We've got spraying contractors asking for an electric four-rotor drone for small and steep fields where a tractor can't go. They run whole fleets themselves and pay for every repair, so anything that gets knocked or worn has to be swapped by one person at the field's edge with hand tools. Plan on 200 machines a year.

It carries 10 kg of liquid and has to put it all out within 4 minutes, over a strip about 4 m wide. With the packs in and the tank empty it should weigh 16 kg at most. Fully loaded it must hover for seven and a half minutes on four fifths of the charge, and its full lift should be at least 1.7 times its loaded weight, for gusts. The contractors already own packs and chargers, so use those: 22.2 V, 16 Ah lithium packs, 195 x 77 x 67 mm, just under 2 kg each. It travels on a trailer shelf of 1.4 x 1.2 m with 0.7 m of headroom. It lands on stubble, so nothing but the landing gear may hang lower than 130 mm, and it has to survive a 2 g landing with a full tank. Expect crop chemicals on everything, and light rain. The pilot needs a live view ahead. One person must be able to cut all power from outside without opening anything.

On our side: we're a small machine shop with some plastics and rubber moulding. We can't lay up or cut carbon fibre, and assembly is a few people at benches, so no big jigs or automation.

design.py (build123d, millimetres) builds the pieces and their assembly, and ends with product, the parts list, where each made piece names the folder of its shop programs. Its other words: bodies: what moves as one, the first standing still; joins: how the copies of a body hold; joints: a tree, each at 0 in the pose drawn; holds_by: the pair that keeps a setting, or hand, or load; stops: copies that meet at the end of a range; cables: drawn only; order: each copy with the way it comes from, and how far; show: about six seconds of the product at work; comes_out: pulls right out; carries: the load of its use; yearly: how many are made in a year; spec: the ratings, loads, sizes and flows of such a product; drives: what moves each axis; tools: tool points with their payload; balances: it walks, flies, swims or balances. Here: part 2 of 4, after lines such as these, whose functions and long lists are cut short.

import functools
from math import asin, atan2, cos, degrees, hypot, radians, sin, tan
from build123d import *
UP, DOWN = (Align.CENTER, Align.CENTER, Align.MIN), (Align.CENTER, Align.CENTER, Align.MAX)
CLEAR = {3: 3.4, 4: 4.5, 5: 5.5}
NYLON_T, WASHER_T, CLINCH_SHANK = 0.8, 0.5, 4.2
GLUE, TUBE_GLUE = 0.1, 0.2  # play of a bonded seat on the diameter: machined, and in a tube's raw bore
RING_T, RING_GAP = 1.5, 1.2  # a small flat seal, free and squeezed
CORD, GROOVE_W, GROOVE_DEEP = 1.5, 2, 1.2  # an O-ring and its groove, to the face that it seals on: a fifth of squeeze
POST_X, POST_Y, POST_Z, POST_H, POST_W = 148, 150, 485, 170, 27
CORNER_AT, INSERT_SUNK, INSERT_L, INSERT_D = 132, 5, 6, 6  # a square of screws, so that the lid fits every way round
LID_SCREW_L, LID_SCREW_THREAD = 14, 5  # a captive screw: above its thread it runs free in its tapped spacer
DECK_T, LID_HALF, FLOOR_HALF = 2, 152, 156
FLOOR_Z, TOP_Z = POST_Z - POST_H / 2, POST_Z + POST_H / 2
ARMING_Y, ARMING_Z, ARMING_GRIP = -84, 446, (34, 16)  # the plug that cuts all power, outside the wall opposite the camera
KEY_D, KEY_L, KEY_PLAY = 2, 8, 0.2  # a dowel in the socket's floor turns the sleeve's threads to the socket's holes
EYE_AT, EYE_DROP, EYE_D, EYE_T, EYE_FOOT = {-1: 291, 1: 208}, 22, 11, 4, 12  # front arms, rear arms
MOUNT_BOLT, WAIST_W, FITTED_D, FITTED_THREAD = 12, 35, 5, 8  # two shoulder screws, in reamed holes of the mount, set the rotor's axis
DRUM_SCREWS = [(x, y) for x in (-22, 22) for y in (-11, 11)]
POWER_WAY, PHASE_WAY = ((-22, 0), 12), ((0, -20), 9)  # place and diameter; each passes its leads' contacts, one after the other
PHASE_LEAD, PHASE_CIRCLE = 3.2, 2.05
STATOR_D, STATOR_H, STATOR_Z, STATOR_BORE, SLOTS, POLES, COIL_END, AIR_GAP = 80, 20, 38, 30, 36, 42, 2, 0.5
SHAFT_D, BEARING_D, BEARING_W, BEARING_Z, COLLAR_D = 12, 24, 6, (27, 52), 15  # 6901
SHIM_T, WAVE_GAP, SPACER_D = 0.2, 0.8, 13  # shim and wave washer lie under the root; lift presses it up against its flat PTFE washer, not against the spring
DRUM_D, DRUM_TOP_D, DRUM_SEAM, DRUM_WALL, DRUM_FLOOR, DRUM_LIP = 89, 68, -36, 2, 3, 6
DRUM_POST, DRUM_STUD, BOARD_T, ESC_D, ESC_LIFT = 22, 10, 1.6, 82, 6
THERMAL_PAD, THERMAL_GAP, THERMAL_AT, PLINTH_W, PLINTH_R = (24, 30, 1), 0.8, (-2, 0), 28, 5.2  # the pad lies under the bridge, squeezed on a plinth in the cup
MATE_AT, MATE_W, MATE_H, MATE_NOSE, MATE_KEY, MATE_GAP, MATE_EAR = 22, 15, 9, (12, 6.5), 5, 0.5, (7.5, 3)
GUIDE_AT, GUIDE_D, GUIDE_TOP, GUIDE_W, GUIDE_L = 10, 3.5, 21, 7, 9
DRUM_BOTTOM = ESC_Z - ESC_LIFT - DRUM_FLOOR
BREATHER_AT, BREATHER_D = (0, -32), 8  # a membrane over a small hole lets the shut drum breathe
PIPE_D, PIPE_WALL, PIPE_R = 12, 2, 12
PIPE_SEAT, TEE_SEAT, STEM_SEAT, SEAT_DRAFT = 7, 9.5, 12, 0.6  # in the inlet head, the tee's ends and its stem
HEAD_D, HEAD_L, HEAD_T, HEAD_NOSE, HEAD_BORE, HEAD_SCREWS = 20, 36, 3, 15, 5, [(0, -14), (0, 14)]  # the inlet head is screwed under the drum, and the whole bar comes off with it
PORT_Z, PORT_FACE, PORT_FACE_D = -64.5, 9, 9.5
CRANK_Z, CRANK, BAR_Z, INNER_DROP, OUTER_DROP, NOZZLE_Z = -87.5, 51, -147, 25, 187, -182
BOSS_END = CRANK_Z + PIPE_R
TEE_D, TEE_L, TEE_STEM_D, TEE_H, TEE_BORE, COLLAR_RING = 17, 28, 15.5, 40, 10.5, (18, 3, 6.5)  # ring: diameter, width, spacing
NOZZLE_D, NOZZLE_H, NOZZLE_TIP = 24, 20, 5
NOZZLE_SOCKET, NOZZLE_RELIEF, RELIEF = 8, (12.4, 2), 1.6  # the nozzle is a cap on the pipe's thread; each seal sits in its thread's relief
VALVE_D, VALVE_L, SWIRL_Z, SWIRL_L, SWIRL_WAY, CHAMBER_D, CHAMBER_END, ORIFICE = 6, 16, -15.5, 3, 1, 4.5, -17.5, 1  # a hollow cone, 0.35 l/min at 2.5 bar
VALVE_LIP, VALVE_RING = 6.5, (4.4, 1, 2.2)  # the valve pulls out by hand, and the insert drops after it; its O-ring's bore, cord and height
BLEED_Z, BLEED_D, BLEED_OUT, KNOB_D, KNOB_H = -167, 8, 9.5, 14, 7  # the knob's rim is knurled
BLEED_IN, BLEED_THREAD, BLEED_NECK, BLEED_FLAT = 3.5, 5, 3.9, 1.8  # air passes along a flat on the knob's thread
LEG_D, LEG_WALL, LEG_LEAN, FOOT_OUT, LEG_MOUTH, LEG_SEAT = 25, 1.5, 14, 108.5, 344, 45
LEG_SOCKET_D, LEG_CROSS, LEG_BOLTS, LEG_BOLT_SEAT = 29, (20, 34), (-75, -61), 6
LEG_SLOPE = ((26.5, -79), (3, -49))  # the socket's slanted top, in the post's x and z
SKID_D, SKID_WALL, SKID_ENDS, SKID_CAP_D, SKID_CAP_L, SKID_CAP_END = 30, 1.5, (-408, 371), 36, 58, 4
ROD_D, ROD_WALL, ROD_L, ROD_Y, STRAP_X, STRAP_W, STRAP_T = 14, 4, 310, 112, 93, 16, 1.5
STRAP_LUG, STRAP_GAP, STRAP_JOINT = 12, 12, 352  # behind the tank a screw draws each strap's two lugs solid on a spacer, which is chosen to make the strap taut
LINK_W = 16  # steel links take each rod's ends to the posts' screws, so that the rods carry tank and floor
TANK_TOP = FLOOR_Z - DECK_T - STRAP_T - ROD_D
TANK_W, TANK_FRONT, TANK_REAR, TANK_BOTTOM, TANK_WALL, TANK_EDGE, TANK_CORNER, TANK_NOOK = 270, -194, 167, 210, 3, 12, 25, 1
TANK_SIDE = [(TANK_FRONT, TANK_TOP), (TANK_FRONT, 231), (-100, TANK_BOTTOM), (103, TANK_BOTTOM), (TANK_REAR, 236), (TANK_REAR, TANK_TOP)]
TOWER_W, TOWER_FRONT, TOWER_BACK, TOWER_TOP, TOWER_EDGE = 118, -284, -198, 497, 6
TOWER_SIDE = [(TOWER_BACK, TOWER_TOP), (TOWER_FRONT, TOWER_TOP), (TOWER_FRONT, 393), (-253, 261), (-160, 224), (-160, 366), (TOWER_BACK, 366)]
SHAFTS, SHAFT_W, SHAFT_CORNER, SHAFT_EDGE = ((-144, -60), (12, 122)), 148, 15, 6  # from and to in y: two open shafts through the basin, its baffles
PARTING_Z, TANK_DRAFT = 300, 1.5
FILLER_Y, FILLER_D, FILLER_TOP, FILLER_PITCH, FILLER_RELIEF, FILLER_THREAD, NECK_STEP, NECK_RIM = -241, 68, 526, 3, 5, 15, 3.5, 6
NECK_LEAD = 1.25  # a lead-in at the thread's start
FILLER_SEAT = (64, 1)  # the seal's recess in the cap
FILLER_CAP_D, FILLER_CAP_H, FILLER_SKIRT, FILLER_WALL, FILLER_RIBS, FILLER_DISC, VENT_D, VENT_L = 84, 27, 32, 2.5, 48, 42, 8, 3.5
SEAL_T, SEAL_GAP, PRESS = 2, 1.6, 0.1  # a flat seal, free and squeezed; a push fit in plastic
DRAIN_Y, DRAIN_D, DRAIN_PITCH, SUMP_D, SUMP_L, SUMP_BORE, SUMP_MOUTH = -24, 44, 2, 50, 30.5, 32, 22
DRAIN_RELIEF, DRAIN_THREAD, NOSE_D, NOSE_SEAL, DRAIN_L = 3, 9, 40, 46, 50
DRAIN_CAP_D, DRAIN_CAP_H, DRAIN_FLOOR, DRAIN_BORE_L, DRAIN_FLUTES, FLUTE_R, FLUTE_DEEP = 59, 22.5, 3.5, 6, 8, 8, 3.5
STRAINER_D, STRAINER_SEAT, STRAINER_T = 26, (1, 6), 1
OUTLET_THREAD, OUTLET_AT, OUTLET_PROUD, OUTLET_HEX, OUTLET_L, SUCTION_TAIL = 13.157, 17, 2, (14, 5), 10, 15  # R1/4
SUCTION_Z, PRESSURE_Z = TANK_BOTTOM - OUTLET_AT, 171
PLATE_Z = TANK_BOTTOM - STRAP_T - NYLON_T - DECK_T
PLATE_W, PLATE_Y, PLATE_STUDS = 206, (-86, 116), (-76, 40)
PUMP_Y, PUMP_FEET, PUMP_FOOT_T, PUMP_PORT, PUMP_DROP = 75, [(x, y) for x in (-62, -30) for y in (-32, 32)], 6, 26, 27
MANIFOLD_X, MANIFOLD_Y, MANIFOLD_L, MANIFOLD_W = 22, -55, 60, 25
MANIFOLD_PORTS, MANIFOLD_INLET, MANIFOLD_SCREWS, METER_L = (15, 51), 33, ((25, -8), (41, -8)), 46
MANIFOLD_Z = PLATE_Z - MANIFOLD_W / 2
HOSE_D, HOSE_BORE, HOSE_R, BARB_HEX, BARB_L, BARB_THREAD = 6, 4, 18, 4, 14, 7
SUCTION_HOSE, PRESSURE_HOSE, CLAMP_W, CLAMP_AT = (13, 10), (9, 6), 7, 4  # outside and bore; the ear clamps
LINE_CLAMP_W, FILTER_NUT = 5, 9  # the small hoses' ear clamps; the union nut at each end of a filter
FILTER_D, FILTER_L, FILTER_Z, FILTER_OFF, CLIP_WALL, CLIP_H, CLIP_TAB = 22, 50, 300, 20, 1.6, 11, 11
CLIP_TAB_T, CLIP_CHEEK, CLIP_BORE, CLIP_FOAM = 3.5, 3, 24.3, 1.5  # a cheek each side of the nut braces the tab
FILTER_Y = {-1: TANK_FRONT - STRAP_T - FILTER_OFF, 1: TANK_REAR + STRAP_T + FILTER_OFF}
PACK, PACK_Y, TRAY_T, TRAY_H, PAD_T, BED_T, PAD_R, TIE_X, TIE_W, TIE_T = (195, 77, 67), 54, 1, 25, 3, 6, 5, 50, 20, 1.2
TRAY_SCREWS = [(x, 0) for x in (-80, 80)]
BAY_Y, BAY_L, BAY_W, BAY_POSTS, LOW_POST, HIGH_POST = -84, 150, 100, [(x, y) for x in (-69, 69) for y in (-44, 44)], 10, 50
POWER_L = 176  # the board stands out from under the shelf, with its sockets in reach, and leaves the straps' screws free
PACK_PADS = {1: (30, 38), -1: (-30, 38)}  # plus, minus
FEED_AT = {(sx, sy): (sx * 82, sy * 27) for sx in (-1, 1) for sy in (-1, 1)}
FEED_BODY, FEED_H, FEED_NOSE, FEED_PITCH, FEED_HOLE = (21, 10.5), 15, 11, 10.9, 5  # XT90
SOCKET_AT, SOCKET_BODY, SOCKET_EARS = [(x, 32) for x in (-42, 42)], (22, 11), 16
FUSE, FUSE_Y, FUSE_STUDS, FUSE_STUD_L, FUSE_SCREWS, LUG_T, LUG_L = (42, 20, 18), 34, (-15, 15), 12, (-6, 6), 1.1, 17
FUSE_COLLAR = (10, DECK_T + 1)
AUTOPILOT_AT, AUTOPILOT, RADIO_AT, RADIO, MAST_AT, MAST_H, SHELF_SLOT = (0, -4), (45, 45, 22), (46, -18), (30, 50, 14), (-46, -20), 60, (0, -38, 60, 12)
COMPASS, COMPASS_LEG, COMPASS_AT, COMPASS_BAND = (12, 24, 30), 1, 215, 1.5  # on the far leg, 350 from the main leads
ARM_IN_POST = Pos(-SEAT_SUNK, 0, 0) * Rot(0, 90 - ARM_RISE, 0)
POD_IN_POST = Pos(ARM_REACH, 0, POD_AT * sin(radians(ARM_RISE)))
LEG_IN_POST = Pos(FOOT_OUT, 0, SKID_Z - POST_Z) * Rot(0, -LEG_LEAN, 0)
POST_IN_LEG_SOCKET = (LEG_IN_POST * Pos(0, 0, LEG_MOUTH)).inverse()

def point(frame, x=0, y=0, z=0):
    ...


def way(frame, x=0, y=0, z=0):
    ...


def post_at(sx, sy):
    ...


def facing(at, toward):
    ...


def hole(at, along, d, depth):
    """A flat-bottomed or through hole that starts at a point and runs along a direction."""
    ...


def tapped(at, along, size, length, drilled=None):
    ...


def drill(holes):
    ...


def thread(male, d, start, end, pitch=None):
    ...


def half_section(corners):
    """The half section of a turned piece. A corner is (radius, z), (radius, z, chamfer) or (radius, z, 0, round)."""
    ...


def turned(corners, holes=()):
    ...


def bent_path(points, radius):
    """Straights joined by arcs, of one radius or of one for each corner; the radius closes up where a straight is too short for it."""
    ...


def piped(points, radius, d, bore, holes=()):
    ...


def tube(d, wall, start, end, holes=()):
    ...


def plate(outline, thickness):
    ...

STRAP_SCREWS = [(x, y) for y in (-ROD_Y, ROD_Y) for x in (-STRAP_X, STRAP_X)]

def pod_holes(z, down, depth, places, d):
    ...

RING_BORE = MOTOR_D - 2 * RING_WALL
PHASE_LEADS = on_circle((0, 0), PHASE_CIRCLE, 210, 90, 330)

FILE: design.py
def make_phase_seal():
    r = PHASE_WAY[1] / 2
    ways = pod_holes(0, 1, 2 * DRUM_WALL, PHASE_LEADS, PHASE_LEAD)
    return turned([(0, 0), (r, 0, 0.3), (r, -DRUM_WALL), (r + 1, -DRUM_WALL), (r + 1, -DRUM_WALL - 0.8), (0, -DRUM_WALL - 0.8)], ways)


def make_breather():
    with BuildPart() as patch:
        Cylinder(BREATHER_D / 2, 0.3, align=UP)
    return patch.part


def make_thermal_pad():
    with BuildPart() as pad:
        Box(*THERMAL_PAD, align=UP)
    return pad.part


# ---------------------------------------------------------------- spray bar

PIPE_BORE = PIPE_D - 2 * PIPE_WALL
DROP_PIPE = [(0, 0, BOSS_END + PIPE_SEAT), (0, 0, CRANK_Z), (CRANK, 0, CRANK_Z), (CRANK, 0, BAR_Z + TEE_H - STEM_SEAT)]
PIPE_END = NOZZLE_Z - NOZZLE_SOCKET + RING_GAP
SHORT_ELBOW = [(CRANK - TEE_L / 2 + TEE_SEAT, 0, BAR_Z), (INNER_DROP, 0, BAR_Z), (INNER_DROP, 0, PIPE_END)]
LONG_ELBOW = [(CRANK + TEE_L / 2 - TEE_SEAT, 0, BAR_Z), (OUTER_DROP, 0, BAR_Z), (OUTER_DROP, 0, PIPE_END)]
PIPE_THREAD, NOZZLE_THREAD = NOZZLE_SOCKET + 0.5, NOZZLE_SOCKET - NOZZLE_RELIEF[1]
NOZZLE = [(ORIFICE / 2, -NOZZLE_H), (NOZZLE_TIP / 2, -NOZZLE_H, 0, 1.5), (NOZZLE_D / 2 - 1.5, -4), (NOZZLE_D / 2, -3), (NOZZLE_D / 2, 0, 0, 1), (PIPE_D / 2, 0), (PIPE_D / 2, -NOZZLE_THREAD),
          (NOZZLE_RELIEF[0] / 2, -NOZZLE_THREAD), (NOZZLE_RELIEF[0] / 2, -NOZZLE_SOCKET), (VALVE_D / 2, -NOZZLE_SOCKET, 0.4), (VALVE_D / 2, SWIRL_Z), (CHAMBER_D / 2, SWIRL_Z), (CHAMBER_D / 2, CHAMBER_END),
          (ORIFICE / 2, CHAMBER_END - 0.3 * (CHAMBER_D - ORIFICE))]
HEAD_FOOT, HEAD_ROOF = PORT_Z - 4, PORT_Z + HEAD_BORE / 2
INLET_HEAD = [(0, DRUM_BOTTOM), (HEAD_L / 2 + 0.5, DRUM_BOTTOM), (HEAD_L / 2 + 0.5, DRUM_BOTTOM - HEAD_T), (HEAD_D / 2, DRUM_BOTTOM - HEAD_T), (HEAD_D / 2, HEAD_FOOT), (HEAD_NOSE / 2, HEAD_FOOT - 2.5),
              (HEAD_NOSE / 2, BOSS_END, 0.8), (PIPE_D / 2, BOSS_END, 0.4), (PIPE_D / 2, BOSS_END + PIPE_SEAT), (HEAD_BORE / 2, BOSS_END + PIPE_SEAT), (HEAD_BORE / 2, HEAD_ROOF), (0, HEAD_ROOF)]
BLEED_L = BLEED_OUT - BLEED_IN
BLEED_STEM = RING_GAP + BLEED_L
BLEED_BOSS = [(0, 0), (BLEED_D / 2 - 0.04, 0, 0.3), (BLEED_D / 2 - 0.04, BLEED_L), (0, BLEED_L)]
BLEED_KNOB = [(0, -BLEED_STEM), (BLEED_THREAD / 2, -BLEED_STEM, 0.5), (BLEED_THREAD / 2, -RELIEF), (BLEED_NECK / 2, -RELIEF), (BLEED_NECK / 2, 0), (KNOB_D / 2, 0, 0.5), (KNOB_D / 2, KNOB_H, 0, 1.5), (0, KNOB_H)]


def pipe_thread(x):
    return [thread(True, PIPE_D, (x, 0, PIPE_END), (x, 0, PIPE_END + PIPE_THREAD))]


def bleed_hole():
    return [hole((OUTER_DROP, -PIPE_D / 2, BLEED_Z), (0, 1, 0), BLEED_D, 4)]


def head_outline():
    with BuildSketch(mode=Mode.PRIVATE) as outline:
        SlotOverall(HEAD_L, HEAD_D, rotation=90)
    return outline.face()


def head_screw_holes():
    return pod_holes(DRUM_BOTTOM, 1, HEAD_T, HEAD_SCREWS, CLEAR[3])


def head_port():
    """The barb's seat and its thread."""
    return [hole((-HEAD_D / 2, 0, PORT_Z), (1, 0, 0), PORT_FACE_D, HEAD_D / 2 - PORT_FACE), tapped((-PORT_FACE, 0, PORT_Z), (1, 0, 0), 5, PORT_FACE + 0.5, PORT_FACE + 2)]


def make_inlet_head():
    """Leads the liquid from the hose into the drop pipe."""
    with BuildPart() as head:
        revolve(half_section(INLET_HEAD), Axis.Z)
        extrude(head_outline(), BOSS_END, mode=Mode.INTERSECT)
        drill(head_screw_holes() + head_port())
    return head.part


def make_drop_pipe():
    return piped(DROP_PIPE, PIPE_R, PIPE_D, PIPE_BORE)


def make_short_elbow():
    return piped(SHORT_ELBOW, PIPE_R, PIPE_D, PIPE_BORE)


def make_long_elbow():
    return piped(LONG_ELBOW, PIPE_R, PIPE_D, PIPE_BORE, bleed_hole())


def tee_cores(overrun=0):
    """The seat and the waterway behind each of the three mouths, both with draft."""
    def core(mouth, inward, seat, bore, depth):
        flare = tan(radians(SEAT_DRAFT))
        wide = PIPE_D / 2 + seat * flare
        section = [(0, -overrun), *[(wide, -overrun)] * (overrun > 0), (wide, 0), (PIPE_D / 2, seat), (bore / 2, seat), (bore / 2 - (depth - seat) * flare, depth), (0, depth)]
        return facing(mouth, inward) * turned(section)

    return [core((s * TEE_L / 2, 0, 0), (-s, 0, 0), TEE_SEAT, TEE_BORE, TEE_L / 2) for s in (-1, 1)] + [core((0, 0, TEE_H), (0, 0, -1), STEM_SEAT, TEE_BORE, TEE_H)]


def tee_outside():
    d, width, spacing = COLLAR_RING
    with BuildPart() as outside:
        Cylinder(TEE_D / 2, TEE_L, rotation=(0, 90, 0))
        fillet(outside.edges().filter_by(GeomType.CIRCLE), 1)
        Cylinder(TEE_STEM_D / 2, TEE_H, align=UP)
        with Locations((0, 0, TEE_H), (0, 0, TEE_H - spacing)):
            Cylinder(d / 2, width, align=DOWN)
        fillet(outside.edges().filter_by(GeomType.CIRCLE).filter_by(lambda e: abs(e.radius - d / 2) < 0.01), 1)
    return outside.part


def make_spray_tee():
    outside, cores = tee_outside(), tee_cores()
    with BuildPart() as tee:
        add(outside)
        add(cores, mode=Mode.SUBTRACT)
    return tee.part


def make_nozzle():
    return turned(NOZZLE)


def boss_holes():
    return [tapped((0, 0, BLEED_L), (0, 0, -1), BLEED_THREAD, BLEED_L, BLEED_L)]


def make_bleed_boss():
    return turned(BLEED_BOSS, boss_holes())


def make_bleed_knob():
    with BuildPart() as knob:
        revolve(half_section(BLEED_KNOB), Axis.Z)
        with Locations((BLEED_FLAT, 0, -RELIEF)):
            Box(BLEED_THREAD, BLEED_THREAD, BLEED_STEM, align=(Align.MIN, Align.CENTER, Align.MAX), mode=Mode.SUBTRACT)
    return knob.part


# ---------------------------------------------------------------- landing gear

LEG_SOCKET_L = 90
LEG_SOCKET = [((LEG_D + GLUE) / 2, 0, 0.5), (LEG_SOCKET_D / 2, 0, 0.8), (LEG_SOCKET_D / 2, LEG_SOCKET_L), (0, LEG_SOCKET_L), (0, LEG_SEAT), ((LEG_D + GLUE) / 2, LEG_SEAT)]


def leg_socket_side():
    """What is left of the socket, seen from the side in the post's x and z: flat against the post, and slanted on top."""
    (x0, z0), (x1, z1) = LEG_SLOPE
    return [(0, -POST_H), (2 * x0 - x1, -POST_H), (2 * x0 - x1, 2 * z0 - z1), (x1, z1), (0, z1)]


def leg_cross_holes(d, start):
    return [hole((0, -d / 2, start + z), (0, 1, 0), CLEAR[4], d) for z in LEG_CROSS]


def leg_bolt_holes():
    seats = [point(POST_IN_LEG_SOCKET, LEG_BOLT_SEAT, 0, z) for z in LEG_BOLTS]
    out = way(POST_IN_LEG_SOCKET, 1)
    return [hole(p, out, 10, LEG_SOCKET_D) for p in seats] + [hole(p, -out, CLEAR[5], LEG_BOLT_SEAT) for p in seats]


def make_leg_socket():
    with BuildPart() as socket:
        revolve(half_section(LEG_SOCKET), Axis.Z)
        with BuildSketch(POST_IN_LEG_SOCKET * Location(Plane.XZ)):
            Polygon(*leg_socket_side(), align=None)
        extrude(amount=LEG_SOCKET_D, both=True, mode=Mode.INTERSECT)
        drill(leg_bolt_holes() + leg_cross_holes(LEG_SOCKET_D, 0))
    return socket.part


LEG_END = 5  # the sawn end, above the skid's axis


def leg_holes(hand):
    """The bolts' holes, and the cope that fits the skid."""
    along = way((post_at(1, hand) * LEG_IN_POST).inverse(), y=1)
    return leg_cross_holes(LEG_D, LEG_MOUTH) + [hole(along * -SKID_D, along, SKID_D, 2 * SKID_D)]


def make_leg_right():
    return tube(LEG_D, LEG_WALL, LEG_END, LEG_MOUTH + LEG_SEAT, leg_holes(1))


def make_leg_left():
    return tube(LEG_D, LEG_WALL, LEG_END, LEG_MOUTH + LEG_SEAT, leg_holes(-1))


SKID_TUBE = (SKID_ENDS[0] + SKID_CAP_END, SKID_ENDS[1] - SKID_CAP_END)


def make_skid():
    return tube(SKID_D, SKID_WALL, *SKID_TUBE)


SKID_CAP = [(0, 0), (SKID_CAP_D / 2, 0, 0, 2), (SKID_CAP_D / 2, SKID_CAP_L), (SKID_D / 2 - 0.2, SKID_CAP_L, 0.8), (SKID_D / 2 - 0.2, SKID_CAP_END), (0, SKID_CAP_END)]


def make_skid_cap():
    return turned(SKID_CAP)


# ---------------------------------------------------------------- tank

def side_view(corners, inset):
    with BuildSketch(mode=Mode.PRIVATE) as side:
        Polygon(*corners, align=None)
        if inset:
            offset(amount=-inset, kind=Kind.INTERSECTION)
    return Plane.YZ * side.face()


def tank_shaft(front, rear, inset):
    """Narrowest where the mould's halves meet."""
    with BuildPart(mode=Mode.PRIVATE) as shaft:
        for z in (TANK_BOTTOM - 10, PARTING_Z, TANK_TOP + 10):
            grow = inset + abs(z - PARTING_Z) * tan(radians(TANK_DRAFT))
            with BuildSketch(Plane((0, (front + rear) / 2, z))):
                RectangleRounded(SHAFT_W + 2 * grow, rear - front + 2 * grow, SHAFT_CORNER + grow)
        loft(ruled=True)
    return shaft.part


@functools.cache
def tank_body(inset=0):
    """The tank's outside, or the room inside it."""
    shafts = [tank_shaft(*ends, inset) for ends in SHAFTS]
    with BuildPart() as basin:
        extrude(side_view(TANK_SIDE, inset), TANK_W / 2 - inset, both=True)
        fillet(basin.edges().filter_by(Axis.Z), TANK_CORNER - inset)
        fillet(basin.edges().filter_by(lambda e: abs(e.tangent_at().Z) < 0.99), TANK_EDGE - inset)
        add(shafts, mode=Mode.SUBTRACT)
        mouths = [e for e in basin.edges(Select.LAST) if all(abs(v.Z - PARTING_Z) > 1 for v in e.vertices()) and all(abs(v.X) < STRAP_X for v in e.vertices())]
        fillet(mouths, SHAFT_EDGE - inset)
    with BuildPart() as tower:
        extrude(side_view(TOWER_SIDE, inset), TOWER_W / 2 - inset, both=True)
        nook = Vector(0, *TOWER_SIDE[-1])
        fillet(tower.edges().sort_by_distance(nook)[0], TANK_NOOK + inset)
        fillet(tower.edges().filter_by(lambda e: e.center().Y < TOWER_SIDE[4][0] - 2 * TANK_WALL and (e.center() - nook).length > 20), TOWER_EDGE - inset)
    with BuildPart() as tank:
        add([basin.part, tower.part])
        fillet(new_edges(basin.part, tower.part, combined=tank.part), TANK_NOOK + inset)
    return tank.part


def tank_openings():
    return [hole((0, FILLER_Y, TOWER_TOP), (0, 0, -1), FILLER_D - 2 * NECK_STEP, 2 * TANK_WALL), hole((0, DRAIN_Y, TANK_BOTTOM), (0, 0, 1), DRAIN_D - 2 * NECK_STEP, 2 * TANK_WALL)]


def make_tank():
    outside, room = tank_body(), tank_body(TANK_WALL)
    with BuildPart() as tank:
        add(outside)
        add(room, mode=Mode.SUBTRACT)
        drill(tank_openings())
    return tank.part


FILLER_BORE, FILLER_PILOT, FILLER_L = FILLER_D / 2 - NECK_RIM, FILLER_D / 2 - NECK_STEP, FILLER_TOP - TOWER_TOP
FILLER_NECK = [(FILLER_BORE, -TANK_WALL), (FILLER_PILOT, -TANK_WALL, 0.5), (FILLER_PILOT, 0), (FILLER_D / 2, 0), (FILLER_D / 2, FILLER_L, NECK_LEAD), (FILLER_BORE, FILLER_L, 0.4)]
SUMP_PILOT, SUMP_NECK, NOSE_R, NOSE_GROOVE = DRAIN_D / 2 - NECK_STEP, DRAIN_D / 2 - 0.65 * DRAIN_PITCH, NOSE_D / 2 - 0.1, NOSE_D / 2 - GROOVE_DEEP
THREAD_FROM, THREAD_TO = SUMP_L + DRAIN_RELIEF, SUMP_L + DRAIN_RELIEF + DRAIN_THREAD
SUMP = [(SUMP_MOUTH / 2, -TANK_WALL), (SUMP_PILOT, -TANK_WALL, 0.5), (SUMP_PILOT, 0), (SUMP_D / 2 - 0.25, 0), (SUMP_D / 2 - 0.25, SUMP_L, 0.5), (SUMP_NECK, SUMP_L), (SUMP_NECK, THREAD_FROM), (DRAIN_D / 2, THREAD_FROM),
        (DRAIN_D / 2, THREAD_TO, NECK_LEAD), (NOSE_R, THREAD_TO), (NOSE_R, NOSE_SEAL), (NOSE_GROOVE, NOSE_SEAL), (NOSE_GROOVE, NOSE_SEAL + GROOVE_W), (NOSE_R, NOSE_SEAL + GROOVE_W), (NOSE_R, DRAIN_L, 0.5),
        (SUMP_BORE / 2, DRAIN_L, 0.5), (SUMP_BORE / 2, STRAINER_SEAT[1]), (STRAINER_D / 2 + 0.1, STRAINER_SEAT[1], 1), (STRAINER_D / 2 + 0.1, STRAINER_SEAT[0]), (SUMP_MOUTH / 2, STRAINER_SEAT[0])]


def make_filler_neck():
    """Like the sump, it is spin-welded into the tank's wall, and stands on z = 0."""
    return turned(FILLER_NECK)


def outlet_hole():
    wall = (SUMP_D - SUMP_BORE) / 2 + 2
    return [tapped((0, -SUMP_D / 2, OUTLET_AT), (0, 1, 0), OUTLET_THREAD, wall, wall)]


def make_sump():
    return turned(SUMP, outlet_hole())


def make_filler_cap(bore=FILLER_D, taper=0):
    """Its origin is the underside of its top. The inner skirt carries the thread, the outer one the ribs."""
    r, wall, drop = FILLER_CAP_D / 2, FILLER_WALL, FILLER_CAP_H - FILLER_WALL
    draft, inner, foot = drop * tan(radians(1)), FILLER_D / 2, wall - FILLER_SKIRT
    seat, sunk = FILLER_SEAT[0] / 2, -FILLER_SEAT[1]
    section = [((VENT_D - PRESS) / 2, 0), (seat, 0), (seat, sunk), *[(bore / 2, sunk)] * (bore / 2 > seat), (bore / 2 + taper, -FILLER_THREAD), (inner + 0.3, -FILLER_THREAD), (inner + 0.5, foot), (inner + wall - draft, foot), (inner + wall, 0),
               (r - wall - draft, 0), (r - wall, -drop), (r, -drop), (r - draft, wall, 0, 3), (FILLER_DISC / 2, wall), (FILLER_DISC / 2 - 0.5, VENT_L), ((VENT_D - PRESS) / 2, VENT_L)]
    with BuildPart() as cap:
        revolve(half_section(section), Axis.Z)
        with Locations((0, 0, -drop)), PolarLocations(r - 0.4, FILLER_RIBS):
            Cone(1.6, 1.1, drop - 1, align=UP)
    return cap.part


def seal_outline(d, seat):  # a little over its seat in the cap, so that it stays in
    with BuildSketch(mode=Mode.PRIVATE) as outline:
        Circle(seat / 2 + 0.15)
        Circle(d / 2 - NECK_RIM - 0.5, mode=Mode.SUBTRACT)
    return outline.face()


def make_filler_seal():
    return plate(seal_outline(FILLER_D, FILLER_SEAT[0]), SEAL_T)


CAP_STEP, CAP_RELIEF_D = DRAIN_FLOOR + DRAIN_BORE_L, DRAIN_D + 0.6
DRAIN_CAP = [(0, 0), (DRAIN_CAP_D / 2, 0, 1.5), (DRAIN_CAP_D / 2, DRAIN_CAP_H, 0.5), (DRAIN_D / 2, DRAIN_CAP_H, 0.5), (DRAIN_D / 2, CAP_STEP + DRAIN_RELIEF),
             (CAP_RELIEF_D / 2, CAP_STEP + DRAIN_RELIEF), (CAP_RELIEF_D / 2, CAP_STEP), (NOSE_D / 2, CAP_STEP, 0.6), (NOSE_D / 2, DRAIN_FLOOR), (0, DRAIN_FLOOR)]


def cap_flutes():
    with BuildSketch(mode=Mode.PRIVATE) as flutes:
        with PolarLocations(DRAIN_CAP_D / 2 - FLUTE_DEEP + FLUTE_R, DRAIN_FLUTES):
            Circle(FLUTE_R)
    return flutes.sketch


def make_drain_cap():
    """It seals on an O-ring in its plain bore and bottoms on the sump's end; its flutes take a wet glove."""
    with BuildPart() as cap:
        revolve(half_section(DRAIN_CAP), Axis.Z)
        extrude(cap_flutes(), DRAIN_CAP_H, mode=Mode.SUBTRACT)
    return cap.part

def strap_line():
    """The strap's inner face, in y and z: from its joint over both rods, round the tank and back. It runs straight from each rod to the tank's edge, so that it carries by tension alone."""
    top, r = TANK_TOP + ROD_D, ROD_D / 2

    def shoulder(wall):
        run, fall, side = abs(wall) - TANK_EDGE - ROD_Y, r + TANK_EDGE, 1 if wall > 0 else -1
        slope = atan2(fall, run) - asin((TANK_EDGE - r) / hypot(run, fall))
        corner = ROD_Y + r * tan(slope / 2)
        return [(side * corner, top), (wall, top - (abs(wall) - corner) * tan(slope))]

    return [(TANK_REAR, STRAP_JOINT + STRAP_GAP / 2), *shoulder(TANK_REAR)[::-1], *shoulder(TANK_FRONT), *TANK_SIDE[1:-1], (TANK_REAR, STRAP_JOINT - STRAP_GAP / 2)]


def strap_path():
    corners = strap_line()
    return bent_path([(0, y, z) for y, z in corners], [ROD_D / 2 if abs(y) < TANK_REAR and z > TANK_TOP else TANK_EDGE for y, z in corners[1:-1]])


CLIP_STUD_Z = FILTER_Z + CLIP_TAB
STRAP_STUDS = [((y, TANK_BOTTOM), (0, -1), 4) for y in PLATE_STUDS] + [((y, CLIP_STUD_Z), (s, 0), 3) for y, s in ((TANK_FRONT, -1), (TANK_REAR, 1))]  # place, way, thread


def strap_screw_holes():
    return [hole((0, y, TANK_TOP + ROD_D + STRAP_T), (0, 0, -1), CLEAR[4], 2 * STRAP_T) for y in (-ROD_Y, ROD_Y)]


def strap_holes():
    return [hole((0, *at), (0, *along), size, STRAP_T) for at, along, size in STRAP_STUDS]


def make_tank_strap():
    inner = strap_path()
    with BuildPart() as strap:
        with BuildSketch(Plane(inner @ 0, x_dir=(1, 0, 0), z_dir=inner % 0)):
            Rectangle(STRAP_W, STRAP_T, align=(Align.CENTER, Align.MIN))
        sweep(path=inner, binormal=None, is_frenet=False)
        drill(strap_holes() + strap_screw_holes())
    return strap.part


def lug_hole():
    return [hole((0, 0, 0), (0, 0, 1), CLEAR[5], STRAP_LUG)]


def make_strap_lug():
    with BuildPart() as lug:
        Box(STRAP_LUG, STRAP_LUG, STRAP_LUG, align=UP)
        drill(lug_hole())
    return lug.part


def rod_holes():
    return [tapped((0, ROD_D / 2, z), (0, -1, 0), 4, ROD_D, ROD_D) for z in (-CORNER_AT, -STRAP_X, STRAP_X, CORNER_AT)]


def link_outline():
    with BuildSketch(mode=Mode.PRIVATE) as outline:
        SlotCenterToCenter(CORNER_AT - ROD_Y, LINK_W, rotation=90)
        with GridLocations(1, CORNER_AT - ROD_Y, 1, 2):
            Circle(CLEAR[4] / 2, mode=Mode.SUBTRACT)
    return outline.face()


def make_hanger_link():
    return plate(link_outline(), STRAP_T)


def make_hanger_rod():
    return tube(ROD_D, ROD_WALL, -ROD_L / 2, ROD_L / 2, rod_holes())


def make_filter_clip():
    """Its origin is on the filter's axis, and its tab lies toward +x, against the strap."""
    with BuildPart() as clip:
        Cylinder(CLIP_BORE / 2 + CLIP_WALL, CLIP_H, align=UP)
        with Locations((FILTER_OFF, 0, 0)):
            Box(FILTER_OFF / 2, STRAP_W, CLIP_H, align=(Align.MAX, Align.CENTER, Align.MIN))
            Box(CLIP_TAB_T, STRAP_W, CLIP_H + CLIP_TAB, align=(Align.MAX, Align.CENTER, Align.MIN))
        with BuildSketch(*[Plane.XZ.offset(s * (STRAP_W - CLIP_CHEEK) / 2) for s in (-1, 1)]):
            Polygon((CLIP_BORE / 2, CLIP_H), (FILTER_OFF - CLIP_TAB_T, CLIP_H), (FILTER_OFF - CLIP_TAB_T, CLIP_H + CLIP_TAB), align=None)
        extrude(amount=CLIP_CHEEK / 2, both=True)
        Hole(CLIP_BORE / 2)
        drill([hole((FILTER_OFF, 0, CLIP_H / 2 + CLIP_TAB), (-1, 0, 0), CLEAR[3], CLIP_TAB_T)])
    return clip.part


def make_clip_liner():  # the filter squeezes it by a quarter
    return tube(CLIP_BORE - GLUE, CLIP_FOAM, -CLIP_H / 2, CLIP_H / 2)


PUMP_SCREWS = [(x, PUMP_Y + y) for x, y in PUMP_FEET]
PLATE_SCREWS = [(MANIFOLD_X + x, MANIFOLD_Y + y) for x, y in MANIFOLD_SCREWS]


def pump_plate_outline():
    with BuildSketch(mode=Mode.PRIVATE) as outline:
        with Locations((0, sum(PLATE_Y) / 2)):
            RectangleRounded(PLATE_W, PLATE_Y[1] - PLATE_Y[0], 8)
        for x, y, length, width in ((-59, -24, 50, 100), (58, 34, 48, 130)):
            with Locations((x, y)):
                RectangleRounded(length, width, 10, mode=Mode.SUBTRACT)
        with Locations((0, DRAIN_Y)):
            SlotOverall(SUMP_D + 6, SUMP_D + 1, rotation=90, mode=Mode.SUBTRACT)  # keeps the tank from sliding sideways in its straps
        with Locations(*[(x, y) for x in (-STRAP_X, STRAP_X) for y in PLATE_STUDS]):
            Circle(CLEAR[4] / 2, mode=Mode.SUBTRACT)
        with Locations(*PLATE_SCREWS):
            Circle(CLEAR[3] / 2, mode=Mode.SUBTRACT)
        with Locations(*PUMP_SCREWS):
            Circle(CLINCH_SHANK / 2, mode=Mode.SUBTRACT)
    return outline.face()


def make_pump_plate():
    return plate(pump_plate_outline(), DECK_T)


def manifold_holes():
    half = MANIFOLD_W / 2
    ports = [tapped((x, s * half, 0), (0, -s, 0), 5, BARB_THREAD + 1.5, half) for x in MANIFOLD_PORTS for s in (-1, 1)]
    screws = [tapped((x, y, half), (0, 0, -1), 3, 9) for x, y in MANIFOLD_SCREWS]
    return [tapped((0, 0, 0), (1, 0, 0), 8, 10, MANIFOLD_L - 4.5), tapped((MANIFOLD_INLET, half, 0), (0, -1, 0), 10, 7.5, half)] + ports + screws


def make_manifold():
    with BuildPart() as manifold:
        Box(MANIFOLD_L, MANIFOLD_W, MANIFOLD_W, align=(Align.MIN, Align.CENTER, Align.CENTER))
        drill(manifold_holes())
    return manifold.part


def feed_line(sx, sy):
    """From the manifold, under the tank, up to a line filter."""
    x, y = MANIFOLD_X + MANIFOLD_PORTS[sx > 0], MANIFOLD_Y + sy * (MANIFOLD_W / 2 + BARB_HEX)
    under = {(1, -1): [(x, -108, MANIFOLD_Z), (86, -146, 174)], (-1, -1): [(x, -110, MANIFOLD_Z), (34, -182, 218), (-18, -219, 220)],
             (1, 1): [(x, 105, MANIFOLD_Z)], (-1, 1): [(x, 112, MANIFOLD_Z), (24, 162, 212)]}[sx, sy]
    foot = (sx * STRAP_X, FILTER_Y[sy])
    return [(x, y, MANIFOLD_Z), *under, (*foot, 238 if sx < 0 else 226), (*foot, FILTER_Z - FILTER_L / 2 + FILTER_NUT)]


def arm_line(sx, sy):
    """From a line filter, along the arm's underside, to the inlet head under the drum."""
    post, head = post_at(sx, sy), (sx * STRAP_X, FILTER_Y[sy])
    arm, pod = post * ARM_IN_POST, post * POD_IN_POST
    return [(*head, FILTER_Z + FILTER_L / 2 - FILTER_NUT), (*head, 462), point(post, 22, sx * sy * 26, -20), point(post, 46, 0, -29), point(arm, EYE_DROP, 0, 74), point(arm, EYE_DROP, 0, 368),
            point(pod, -50, 0, PORT_Z), point(pod, -PORT_FACE - BARB_HEX, 0, PORT_Z)]


def make_feed_hose(sx, sy):
    return piped(feed_line(sx, sy), HOSE_R, HOSE_D, HOSE_BORE)


def make_arm_hose(sx, sy):
    return piped(arm_line(sx, sy), HOSE_R, HOSE_D, HOSE_BORE)


METER_X, METER_END = MANIFOLD_X + MANIFOLD_INLET, MANIFOLD_Y + MANIFOLD_W / 2 + METER_L
OUTLET_Y = DRAIN_Y + SUMP_D / 2 + OUTLET_PROUD
SUCTION_ENDS = (OUTLET_Y + OUTLET_HEX[1], PUMP_Y - PUMP_PORT)


def make_suction_hose():
    return tube(SUCTION_HOSE[0], (SUCTION_HOSE[0] - SUCTION_HOSE[1]) / 2, 0, SUCTION_ENDS[1] - SUCTION_ENDS[0])


def make_pressure_hose():
    bend = PUMP_Y + PUMP_PORT + 42
    return piped([(0, PUMP_Y + PUMP_PORT, PRESSURE_Z), (0, bend, PRESSURE_Z), (METER_X, bend, MANIFOLD_Z), (METER_X, METER_END, MANIFOLD_Z)], 3 * PRESSURE_HOSE[0], *PRESSURE_HOSE)


# ---------------------------------------------------------------- inside the body

TRAY_HALF = PACK[0] / 2 + PAD_T - 0.5
TRAY_HOLES = TRAY_SCREWS + STRAP_SCREWS[2:]
PACK_Z = FLOOR_Z + TRAY_T + BED_T


def make_battery_tray():
    with BuildPart() as tray:
        with BuildSketch(Plane.XZ.offset(-PACK_Y)) as section:
            Rectangle(2 * (TRAY_HALF + TRAY_T), TRAY_H, align=(Align.CENTER, Align.MIN))
            fillet(section.vertices().group_by(Axis.Y)[0], 2 * TRAY_T)
            with Locations((0, TRAY_T)):
                RectangleRounded(2 * TRAY_HALF, 2 * TRAY_H, TRAY_T, align=(Align.CENTER, Align.MIN), mode=Mode.SUBTRACT)
        extrude(amount=PACK[1], both=True)
        with Locations(*TRAY_HOLES):
            Hole(CLEAR[4] / 2)
    return tray.part


def battery_pad_outline():
    with BuildSketch(mode=Mode.PRIVATE) as outline:
        with Locations((0, PACK_Y)):
            RectangleRounded(PACK[0] - 46, 2 * PACK[1] - 4, PAD_R)
    return outline.face()


def make_battery_pad():
    return plate(battery_pad_outline(), BED_T)


def end_pad_outline():
    with BuildSketch(mode=Mode.PRIVATE) as outline:
        RectangleRounded(2 * PACK[1] - 4, TRAY_H - BED_T - TRAY_T, PAD_R, align=(Align.CENTER, Align.MAX))
    return outline.face()


def make_end_pad():
    return plate(end_pad_outline(), PAD_T)


def bay_outline(screw, length=BAY_L):
    with BuildSketch(mode=Mode.PRIVATE) as outline:
        RectangleRounded(length, BAY_W, 5)
        with Locations(*BAY_POSTS):
            Circle(screw / 2, mode=Mode.SUBTRACT)
    return outline.face()


def make_power_board():
    with BuildPart() as board:
        extrude(bay_outline(3.2, POWER_L), BOARD_T)
        with Locations(*PACK_PADS.values()):
            Hole(4.4 / 2)
        with Locations(*FEED_AT.values()), GridLocations(1, FEED_PITCH, 1, 2):
            Hole(FEED_HOLE / 2)
    return board.part


SOCKET_SCREWS_AT = [(x + s * SOCKET_EARS, y) for x, y in SOCKET_AT for s in (-1, 1)]


def shelf_outline():
    with BuildSketch(mode=Mode.PRIVATE) as outline:
        add(bay_outline(CLEAR[3]))
        with Locations(*SOCKET_AT):
            RectangleRounded(SOCKET_BODY[0] + 0.6, SOCKET_BODY[1] + 0.6, 1, mode=Mode.SUBTRACT)
        with Locations(*SOCKET_SCREWS_AT):
            Circle(CLEAR[3] / 2, mode=Mode.SUBTRACT)
        with Locations(*[(x, FUSE_Y) for x in FUSE_STUDS]):
            Circle(FUSE_COLLAR[0] / 2 + 0.25, mode=Mode.SUBTRACT)
        with Locations(*[(0, FUSE_Y + y) for y in FUSE_SCREWS]):
            Circle(CLEAR[3] / 2, mode=Mode.SUBTRACT)
        with Locations(MAST_AT):
            Circle(CLEAR[4] / 2, mode=Mode.SUBTRACT)
        with Locations(SHELF_SLOT[:2]):
            SlotOverall(*SHELF_SLOT[2:], mode=Mode.SUBTRACT)
    return outline.face()


def make_shelf():
    return plate(shelf_outline(), DECK_T)


# ---------------------------------------------------------------- bought parts

HEAD = {"ISO4762": {3: (5.5, 3), 4: (7, 4), 5: (8.5, 5)}, "ISO7380": {3: (5.7, 1.65), 4: (7.6, 2.2), 5: (9.5, 2.75)}}
KEY = {"ISO4762": {3: 2.5, 4: 3, 5: 4}, "ISO7380": {3: 2, 4: 2.5, 5: 3}}
FLATS, NUT_H, LOCK_NUT_H = {3: 5.5, 4: 7, 5: 8}, {3: 2.4, 4: 3.2, 5: 4.7}, {3: 4, 4: 5, 5: 6.2}
STANDOFF_THREAD = 8


def hexagon(flats, z, height, mode=Mode.ADD):
    with BuildSketch(mode=Mode.PRIVATE) as outline:
        RegularPolygon(flats / 2, 6, major_radius=False)
    extrude(Pos(0, 0, z) * outline.face(), height, dir=(0, 0, 1), mode=mode)


@functools.cache
def make_screw(standard, size, length):
    shank = [(0, -length), (size / 2, -length, 0.4), (size / 2, 0)]
    with BuildPart() as screw:
        if standard == "ISO4017":
            revolve(half_section(shank + [(0, 0)]), Axis.Z)
            hexagon(FLATS[size], 0, 0.7 * size)
        else:
            d, h = HEAD[standard][size]
            head = [(d / 2, h, 0.3)] if standard == "ISO4762" else [(d / 2, 0.3 * h), (0.38 * d, 0.72 * h), (0.24 * d, h)]
            revolve(half_section(shank + [(d / 2, 0), *head, (0, h)]), Axis.Z)
            hexagon(KEY[standard][size], 0.45 * h, h, Mode.SUBTRACT)
    return screw.part


@functools.cache
def make_nut(size, locking=False):
    with BuildPart() as nut:
        hexagon(FLATS[size], 0, NUT_H[size])
        if locking:
            Cylinder(0.46 * FLATS[size], LOCK_NUT_H[size], align=UP)
        Hole(size / 2)
    return nut.part


def make_clinch_nut(size=3, shank=CLINCH_SHANK, d=6.3, height=1.5):
    return turned([(size / 2, -0.9), (shank / 2, -0.9), (shank / 2, 0), (d / 2, 0), (d / 2, height), (size / 2, height)])


def make_dowel():
    return turned([(0, 0), (KEY_D / 2, 0, 0.2), (KEY_D / 2, KEY_L, 0.2), (0, KEY_L)])


def make_shoulder_screw():
    """Its origin is under its head; the nut's washer spans the shoulder's end, so that the nut clamps the mount."""
    r, end, (d, h) = FITTED_D / 2 - 0.01, -WAIST_W, (9, 3)
    with BuildPart() as screw:
        revolve(half_section([(0, end - FITTED_THREAD), (2, end - FITTED_THREAD, 0.4), (2, end), (r, end, 0.2), (r, 0), (d / 2, 0), (d / 2, h, 0.8), (0, h)]), Axis.Z)
        hexagon(2.5, 1, h, Mode.SUBTRACT)
    return screw.part


def make_lid_screw():
    (d, h), neck = HEAD["ISO4762"][4], LID_SCREW_THREAD - LID_SCREW_L
    with BuildPart() as screw:
        revolve(half_section([(0, -LID_SCREW_L), (2, -LID_SCREW_L, 0.4), (2, neck), (1.5, neck), (1.5, 0), (d / 2, 0), (d / 2, h, 0.3), (0, h)]), Axis.Z)
        hexagon(KEY["ISO4762"][4], 0.45 * h, h, Mode.SUBTRACT)
    return screw.part


@functools.cache
def make_o_ring(bore, cord=CORD):
    with BuildPart() as ring:
        Torus((bore + cord) / 2, cord / 2)
    return ring.part


@functools.cache
def make_washer(bore, d, thickness):
    return tube(d, (d - bore) / 2, 0, thickness)


def make_wave_washer(bore=8.3, d=12.6, thickness=0.2, height=WAVE_GAP):
    """Three waves, at its working height."""
    wave = (height - thickness) / 2
    rims = [Edge.make_spline([(r * cos(a), r * sin(a), wave + wave * cos(3 * a)) for a in map(radians, range(0, 360, 10))], periodic=True) for r in (bore / 2, d / 2)]
    with BuildPart() as washer:
        extrude(Face.make_surface_from_curves(*rims), amount=thickness, dir=(0, 0, 1))
    return washer.part


@functools.cache
def make_stud(size, length):
    return turned([(0, 0), (size / 2, 0), (size / 2, length, 0.4), (0, length)])


def make_set_screw(size, length):
    with BuildPart() as screw:
        Cylinder(size / 2, length, align=DOWN)
        hexagon(size / 2, -3, 3, Mode.SUBTRACT)
    return screw.part


@functools.cache
def make_standoff(size, length, stud=STANDOFF_THREAD):
    """Hexagon on z = 0, stud below it, female thread on top."""
    with BuildPart() as standoff:
        hexagon(FLATS[size], 0, length)
        Cylinder(size / 2, stud, align=DOWN)
        drill([hole((0, 0, length), (0, 0, -1), size, STANDOFF_THREAD)])
    return standoff.part


def make_bearing_inner():
    return turned([(SHAFT_D / 2, 0, 0.3), (7.9, 0), (7.9, BEARING_W), (SHAFT_D / 2, BEARING_W, 0.3)])


def make_bearing_outer():
    seals = [(10.1, BEARING_W), (10.1, BEARING_W - 0.3), (7.95, BEARING_W - 0.3), (7.95, 0.3), (10.1, 0.3), (10.1, 0)]
    return turned([(BEARING_D / 2, 0, 0.3), (BEARING_D / 2, BEARING_W, 0.3), *seals])


TOOTH_W, TOOTH_ROOT, COIL_W, COIL_RADII = 2, 25, 4.4, (28, 38)


def make_stator_core():
    with BuildPart() as core:
        with BuildSketch():
            Circle(STATOR_D / 2)
            Circle(COIL_RADII[1] + 0.5, mode=Mode.SUBTRACT)
            with PolarLocations(STATOR_D / 2, SLOTS, 180 / SLOTS):
                Rectangle(5, 1.6, mode=Mode.SUBTRACT)
            with PolarLocations(TOOTH_ROOT - 1, SLOTS):
                Rectangle(COIL_RADII[1] - TOOTH_ROOT + 2, TOOTH_W, align=(Align.MIN, Align.CENTER))
            Circle(TOOTH_ROOT)
        extrude(amount=STATOR_H)
        with Locations((0, 0, STATOR_H)):
            CounterSinkHole(STATOR_BORE / 2, STATOR_BORE / 2 + 0.4, counter_sink_angle=90)
        chamfer(core.edges().filter_by(GeomType.CIRCLE).group_by(Axis.Z)[0].sort_by(SortBy.RADIUS)[0], 0.4)
    return core.part


def make_stator_winding():
    """A coil on each tooth, and the ring of leads that joins them underneath."""
    with BuildPart() as coil:
        with BuildSketch(Plane.YZ.offset(COIL_RADII[0])):
            with Locations((0, STATOR_H / 2)):
                SlotOverall(STATOR_H + 2 * COIL_END, COIL_W, rotation=90)
                Rectangle(TOOTH_W, STATOR_H, mode=Mode.SUBTRACT)
        extrude(amount=COIL_RADII[1] - COIL_RADII[0])
    with BuildPart() as winding:
        revolve(half_section([(20, -COIL_END - 0.5), (COIL_RADII[0] + 1, -COIL_END - 0.5), (COIL_RADII[0] + 1, -0.8), (20, -0.8)]), Axis.Z)
        with PolarLocations(0, SLOTS):
            add(coil.part)
    return winding.part


def make_magnet_ring():
    with BuildPart() as ring:
        with BuildSketch():
            Circle(RING_BORE / 2 - 0.03)
            Circle(STATOR_D / 2 + AIR_GAP, mode=Mode.SUBTRACT)
            with PolarLocations(STATOR_D / 2 + AIR_GAP, POLES):
                Rectangle(2.4, 1, mode=Mode.SUBTRACT)
        extrude(amount=STATOR_H)
    return ring.part


def tail(bore, crest, length, z=0, count=3):
    """The outside of a barbed hose tail that starts at z, as corners of a half section."""
    step = 0.8 * length / count
    barbs = [(r, z + 0.2 * length + (k + rise) * step) for k in range(count) for r, rise in ((crest / 2, 0), (bore / 2 - 0.1, 1))]
    return [(bore / 2, z), (bore / 2, z + 0.2 * length), *barbs]


def add_tail(at, toward, bore, crest, length, waterway):
    with Locations(facing(at, toward)):
        add(turned([(waterway / 2, 0), *tail(bore, crest, length), (waterway / 2, length)]))


def make_hose_barb():
    with BuildPart() as barb:
        hexagon(FLATS[5], 0, BARB_HEX)
        Cylinder(2.5, BARB_THREAD, align=DOWN)
        Hole(1.25)
        add_tail((0, 0, BARB_HEX), (0, 0, 1), HOSE_BORE, 4.8, BARB_L, 2.5)
    return barb.part


def make_outlet_barb():
    with BuildPart() as barb:
        hexagon(OUTLET_HEX[0], 0, OUTLET_HEX[1])
        Cylinder(OUTLET_THREAD / 2, OUTLET_L, align=DOWN)
        Hole(7.4 / 2)
        add_tail((0, 0, OUTLET_HEX[1]), (0, 0, 1), 10, 11.2, SUCTION_TAIL, 7.4)
    return barb.part


def make_line_filter():
    """At each end a union nut squeezes the hose on its tail."""
    r, half = FILTER_D / 2, FILTER_L / 2 - FILTER_NUT
    with BuildPart() as nut:
        hexagon(0.86 * FILTER_D, 0, FILTER_NUT)
        revolve(half_section([(HOSE_D / 2 - 0.15, 0), (r, 0), (r, FILTER_NUT, 1.5), (HOSE_D / 2 - 0.15, FILTER_NUT)]), Axis.Z, mode=Mode.INTERSECT)
    with BuildPart() as housing:
        revolve(half_section([(1.25, -half), (r, -half), (r, half), (1.25, half), (1.25, half - 3), (r - 2, half - 3), (r - 2, 3 - half), (1.25, 3 - half)]), Axis.Z)
        for s in (-1, 1):
            add_tail((0, 0, s * half), (0, 0, s), HOSE_BORE, 4.4, FILTER_NUT, 2.5)
            with Locations(facing((0, 0, s * half), (0, 0, s))):
                add(nut.part)
    return housing.part


def make_strainer():
    """It stands on the drain cap, open at the top, and comes down with the dirt in it."""
    r, height = STRAINER_D / 2, DRAIN_L - STRAINER_SEAT[0] - 0.2
    with BuildPart() as basket:
        revolve(half_section([(0, 0), (r, 0), (r, height, 0.4), (r - STRAINER_T, height), (r - STRAINER_T, STRAINER_T), (0, STRAINER_T)]), Axis.Z)
        with Locations((0, 0, height / 2 - 2)), PolarLocations(r, 16):
            Box(6, 2.5, height - 12, mode=Mode.SUBTRACT)
    return basket.part


def make_check_valve():
    r, top, (groove, cord, at) = (VALVE_D - PRESS) / 2, VALVE_L, VALVE_RING
    low, high = at - 0.7 * cord, at + 0.7 * cord
    return turned([(1.25, 0), (r, 0, 0.3), (r, low), (groove / 2, low), (groove / 2, high), (r, high), (r, top - 1.5), (VALVE_LIP / 2, top - 1.5), (VALVE_LIP / 2, top), (1.25, top)])


def make_swirl_insert():
    """Two slanted ways in its floor set the liquid spinning in the chamber under it."""
    r, floor, lean = VALVE_D / 2 - PRESS, 2, radians(50)
    along = Vector(0, sin(lean), -cos(lean))
    with BuildPart() as insert:
        revolve(half_section([(0, 0), (r, 0, 0.3), (r, SWIRL_L), (r - 0.6, SWIRL_L), (r - 0.6, floor), (0, floor)]), Axis.Z)
        with PolarLocations(0, 2):
            drill([hole(Vector(1.1, 0, floor / 2) - along * 2.2, along, SWIRL_WAY, 4.4)])
    return insert.part


def make_cap_vent():
    """It snaps through the cap and lets air in, but no liquid out."""
    r = VENT_D / 2
    return turned([(1.5, -6), (2, -6), (r + 0.4, -0.8), (r + 0.4, 0), (r, 0), (r, VENT_L), (r + 1.5, VENT_L), (r + 1.5, VENT_L + 0.8, 0.4), (1.5, VENT_L + 0.8)])


def make_hose_clamp(hose_d, width=CLAMP_W):
    """As closed on its hose; the ear lies toward -y."""
    r = hose_d / 2 - 0.2
    with BuildPart() as clamp:
        Cylinder(r + 0.6, width, align=UP)
        Box(min(4, r), r + min(3, r - 0.6), width, align=(Align.CENTER, Align.MAX, Align.MIN))
        Hole(r)
    return clamp.part


PUMP_MOTOR = (-26, -74, -97)  # the ends of head, crankcase and rotor along x


def pump_holes():
    return [hole((x, y, 0), (0, 0, -1), CLEAR[3], PUMP_FOOT_T) for x, y in PUMP_FEET]


def make_pump():
    """It hangs from z = 0; its origin is above the head, whose inlet points to -y. The boss on the head holds the bypass valve."""
    inlet, port = SUCTION_Z - PLATE_Z, PRESSURE_Z - PLATE_Z
    with BuildPart() as pump:
        with Locations((0, 0, -1)):
            Box(2 * PUMP_PORT, 2 * PUMP_PORT, 50, align=DOWN)
        fillet(pump.edges().filter_by(Axis.X), 6)
        with Locations(facing((PUMP_MOTOR[0], 0, -PUMP_DROP), (-1, 0, 0))):
            Cylinder(24, PUMP_MOTOR[0] - PUMP_MOTOR[1], align=UP)
        with BuildSketch():
            with Locations(((PUMP_FEET[0][0] + PUMP_FEET[-1][0]) / 2, 0)):
                RectangleRounded(44, 76, 5)
        extrude(amount=-PUMP_FOOT_T)
        with Locations(facing((PUMP_PORT, 0, -PUMP_DROP), (1, 0, 0))):
            Cylinder(7, 6, align=UP)
        ways = [hole((0, -PUMP_PORT, inlet), (0, 1, 0), 7.4, PUMP_PORT), hole((0, 0, inlet + 5), (0, 0, -1), 10, inlet - port + 10), hole((0, 0, port), (0, 1, 0), 4.5, PUMP_PORT)]
        drill(pump_holes() + ways + [hole((PUMP_MOTOR[1], 0, -PUMP_DROP), (1, 0, 0), 6, 20)])
        add_tail((0, -PUMP_PORT, inlet), (0, -1, 0), 10, 10.5, SUCTION_TAIL, 7.4)
        add_tail((0, PUMP_PORT, port), (0, 1, 0), 6, 6.5, 14, 4.5)
    return pump.part


def make_pump_rotor():
    length = PUMP_MOTOR[1] - PUMP_MOTOR[2]
    with BuildPart() as rotor:
        revolve(half_section([(0, -19.9), (2.97, -19.9), (2.97, 0.2), (22, 0.2), (22, length, 2), (0, length)]), Axis.Z)
        with Locations((0, 0, length)), PolarLocations(13, 5):
            Hole(4, 3)
    return rotor.part


def make_flow_meter():
    with BuildPart() as meter:
        revolve(half_section([(2.25, -6), (5, -6, 0.6), (5, 0), (9, 0), (9, METER_L, 1), (2.25, METER_L)]), Axis.Z)
        with Locations((0, -8, METER_L / 2)):
            Box(12, 6, 22)
        add_tail((0, 0, METER_L), (0, 0, 1), 6, 6.5, 14, 4.5)
    return meter.part


def cased(length, width, height, corner=3):
    with BuildPart() as case:
        Box(length, width, height, align=UP)
        fillet(case.edges().filter_by(Axis.Z), corner)
    return case.part


def make_battery_pack():
    return cased(*PACK, 5)


def make_battery_strap():
    low, high = FLOOR_Z - DECK_T, PACK_Z + PACK[2]
    with BuildPart() as strap:
        with BuildSketch(Plane.YZ):
            with Locations((PACK_Y, (low + high) / 2)):
                RectangleRounded(2 * (PACK[1] + TIE_T), high - low + 2 * TIE_T, TIE_T)
                Rectangle(2 * PACK[1], high - low, mode=Mode.SUBTRACT)
        extrude(amount=TIE_W / 2, both=True)
    return strap.part


def plug_nose(mode, body=SOCKET_BODY, depth=10):
    """The nose has two corners cut off, so that it goes in one way only."""
    with BuildSketch(mode=Mode.PRIVATE) as nose:
        Rectangle(body[0] - 3, body[1] - 3)
        chamfer(nose.vertices().group_by(Axis.X)[0], 2)
    extrude(nose.face(), -depth, mode=mode)


def make_battery_socket():
    """Its origin is the middle of its mouth."""
    with BuildPart() as socket:
        Box(2 * SOCKET_EARS + 8, SOCKET_BODY[1] + 3, 6, align=DOWN)
        add(Pos(0, 0, -18) * cased(*SOCKET_BODY, 18, 1.5))
        plug_nose(Mode.SUBTRACT)
        with Locations(*[(s * SOCKET_EARS, 0) for s in (-1, 1)]):
            Hole(1.5)
    return socket.part


def make_battery_plug():
    with BuildPart() as plug:
        add(cased(*SOCKET_BODY, 18, 1.5))
        plug_nose(Mode.ADD)
    return plug.part


def make_arming_plug():
    """A battery plug whose two contacts are bridged, with a loop for the finger."""
    with BuildPart() as plug:
        add(cased(*SOCKET_BODY, 14, 1.5))
        plug_nose(Mode.ADD)
        with BuildSketch(Plane.XZ):
            with Locations((0, 10 + (ARMING_GRIP[1] + 8) / 2)):
                RectangleRounded(ARMING_GRIP[0], ARMING_GRIP[1] + 8, 8)
                RectangleRounded(ARMING_GRIP[0] - 8, ARMING_GRIP[1], 4, mode=Mode.SUBTRACT)
        extrude(amount=3, both=True)
    return plug.part


def make_feed_socket():
    """Its origin is the middle of its mouth."""
    with BuildPart() as socket:
        add(Pos(0, 0, -FEED_H) * cased(*FEED_BODY, FEED_H, 1))
        plug_nose(Mode.SUBTRACT, FEED_BODY, FEED_NOSE)
    return socket.part


def make_feed_plug():
    with BuildPart() as plug:
        add(cased(*FEED_BODY, FEED_H, 1))
        plug_nose(Mode.ADD, FEED_BODY, FEED_NOSE)
    return plug.part


def mate_nose(depth, play, mode):
    """Round, with a flat for its key."""
    with BuildSketch(mode=Mode.PRIVATE) as nose:
        Circle(MATE_NOSE[0] / 2 + play)
        with Locations((MATE_KEY + play, 0)):
            Rectangle(MATE_W, MATE_W, align=(Align.MIN, Align.CENTER), mode=Mode.SUBTRACT)
    extrude(Pos(0, 0, MATE_H + MATE_GAP) * nose.face(), -depth, mode=mode)


def mate_body(low, high, guide_top):
    """A square housing, with an arm toward +x for the guide."""
    with Locations((0, 0, low)):
        add(cased(MATE_W, MATE_W, high - low, 2))
    with BuildSketch(mode=Mode.PRIVATE) as arm:
        with Locations((GUIDE_AT / 2, 0)):
            SlotCenterToCenter(GUIDE_AT, GUIDE_W)
    extrude(Pos(0, 0, low) * arm.face(), guide_top - low, dir=(0, 0, 1))


def make_mate_socket():
    """It stands on the board, z = 0."""
    with BuildPart() as socket:
        mate_body(0, MATE_H, MATE_H)
        with Locations((GUIDE_AT, 0)):
            add(turned([(0, MATE_H), (GUIDE_D / 2, MATE_H), (GUIDE_D / 2, GUIDE_TOP - 2), (0.3, GUIDE_TOP), (0, GUIDE_TOP)]))
        mate_nose(MATE_NOSE[1] + MATE_GAP, 0.1, Mode.SUBTRACT)
        with Locations((0, 0, MATE_H)):
            Cone(MATE_KEY, MATE_NOSE[0] / 2 + 0.9, 1.9, align=DOWN, mode=Mode.SUBTRACT)
    return socket.part


def make_mate_plug(neck=0):
    """From the board's face, as mated. Its crimped contacts click in once their leads are threaded, and come out with a release tool: through its neck, or without one from the side.
    A gasket under its back and ears seals the cone's holes."""
    face, top, (width, thick), pitch = MATE_H + MATE_GAP, DRUM_POST + MATE_EAR[1], MATE_EAR, 2 * DRUM_SCREWS[-1][1]
    with BuildPart() as plug:
        mate_body(face, top, face + GUIDE_L)
        with BuildSketch(Plane.XY.offset(DRUM_POST)):
            SlotCenterToCenter(pitch, width, rotation=90)
            with GridLocations(1, pitch, 1, 2):
                Circle(CLEAR[3] / 2, mode=Mode.SUBTRACT)
        extrude(amount=thick)
        if neck:
            add(turned([(0, top), ((neck - GLUE) / 2, top), ((neck - GLUE) / 2, top + DRUM_WALL, 0.3), (0, top + DRUM_WALL)]))
        mate_nose(MATE_NOSE[1], 0, Mode.ADD)
        with Locations(Pos(GUIDE_AT, 0, face) * Rot(180, 0, 0)):
            CounterSinkHole(GUIDE_D / 2 + 0.1, GUIDE_W / 2 - 0.5, counter_sink_angle=60)
    return plug.part


def make_compass():
    """Its band goes round the leg, along z; the case lies toward -x."""
    with BuildPart() as compass:
        Cylinder(LEG_D / 2 + COMPASS_BAND, COMPASS[2] / 2)
        with Locations((1 - LEG_D / 2 - COMPASS[0] / 2, 0, -COMPASS[2] / 2)):
            add(cased(*COMPASS, 2))
        Hole(LEG_D / 2)
    return compass.part


def fuse_holes():
    return [tapped((0, y, 0), (0, 0, 1), 3, 7) for y in FUSE_SCREWS]


def make_main_fuse():
    """It is screwed to the shelf by itself. Each stud has a brass collar that stands out under the shelf, so that its lug is clamped on metal alone."""
    with BuildPart() as holder:
        add(cased(*FUSE))
        with Locations(*[(x, 0) for x in FUSE_STUDS]):
            Cylinder(2.5, FUSE_STUD_L, align=DOWN)
            Cylinder(FUSE_COLLAR[0] / 2, FUSE_COLLAR[1], align=DOWN)
        drill(fuse_holes())
    return holder.part
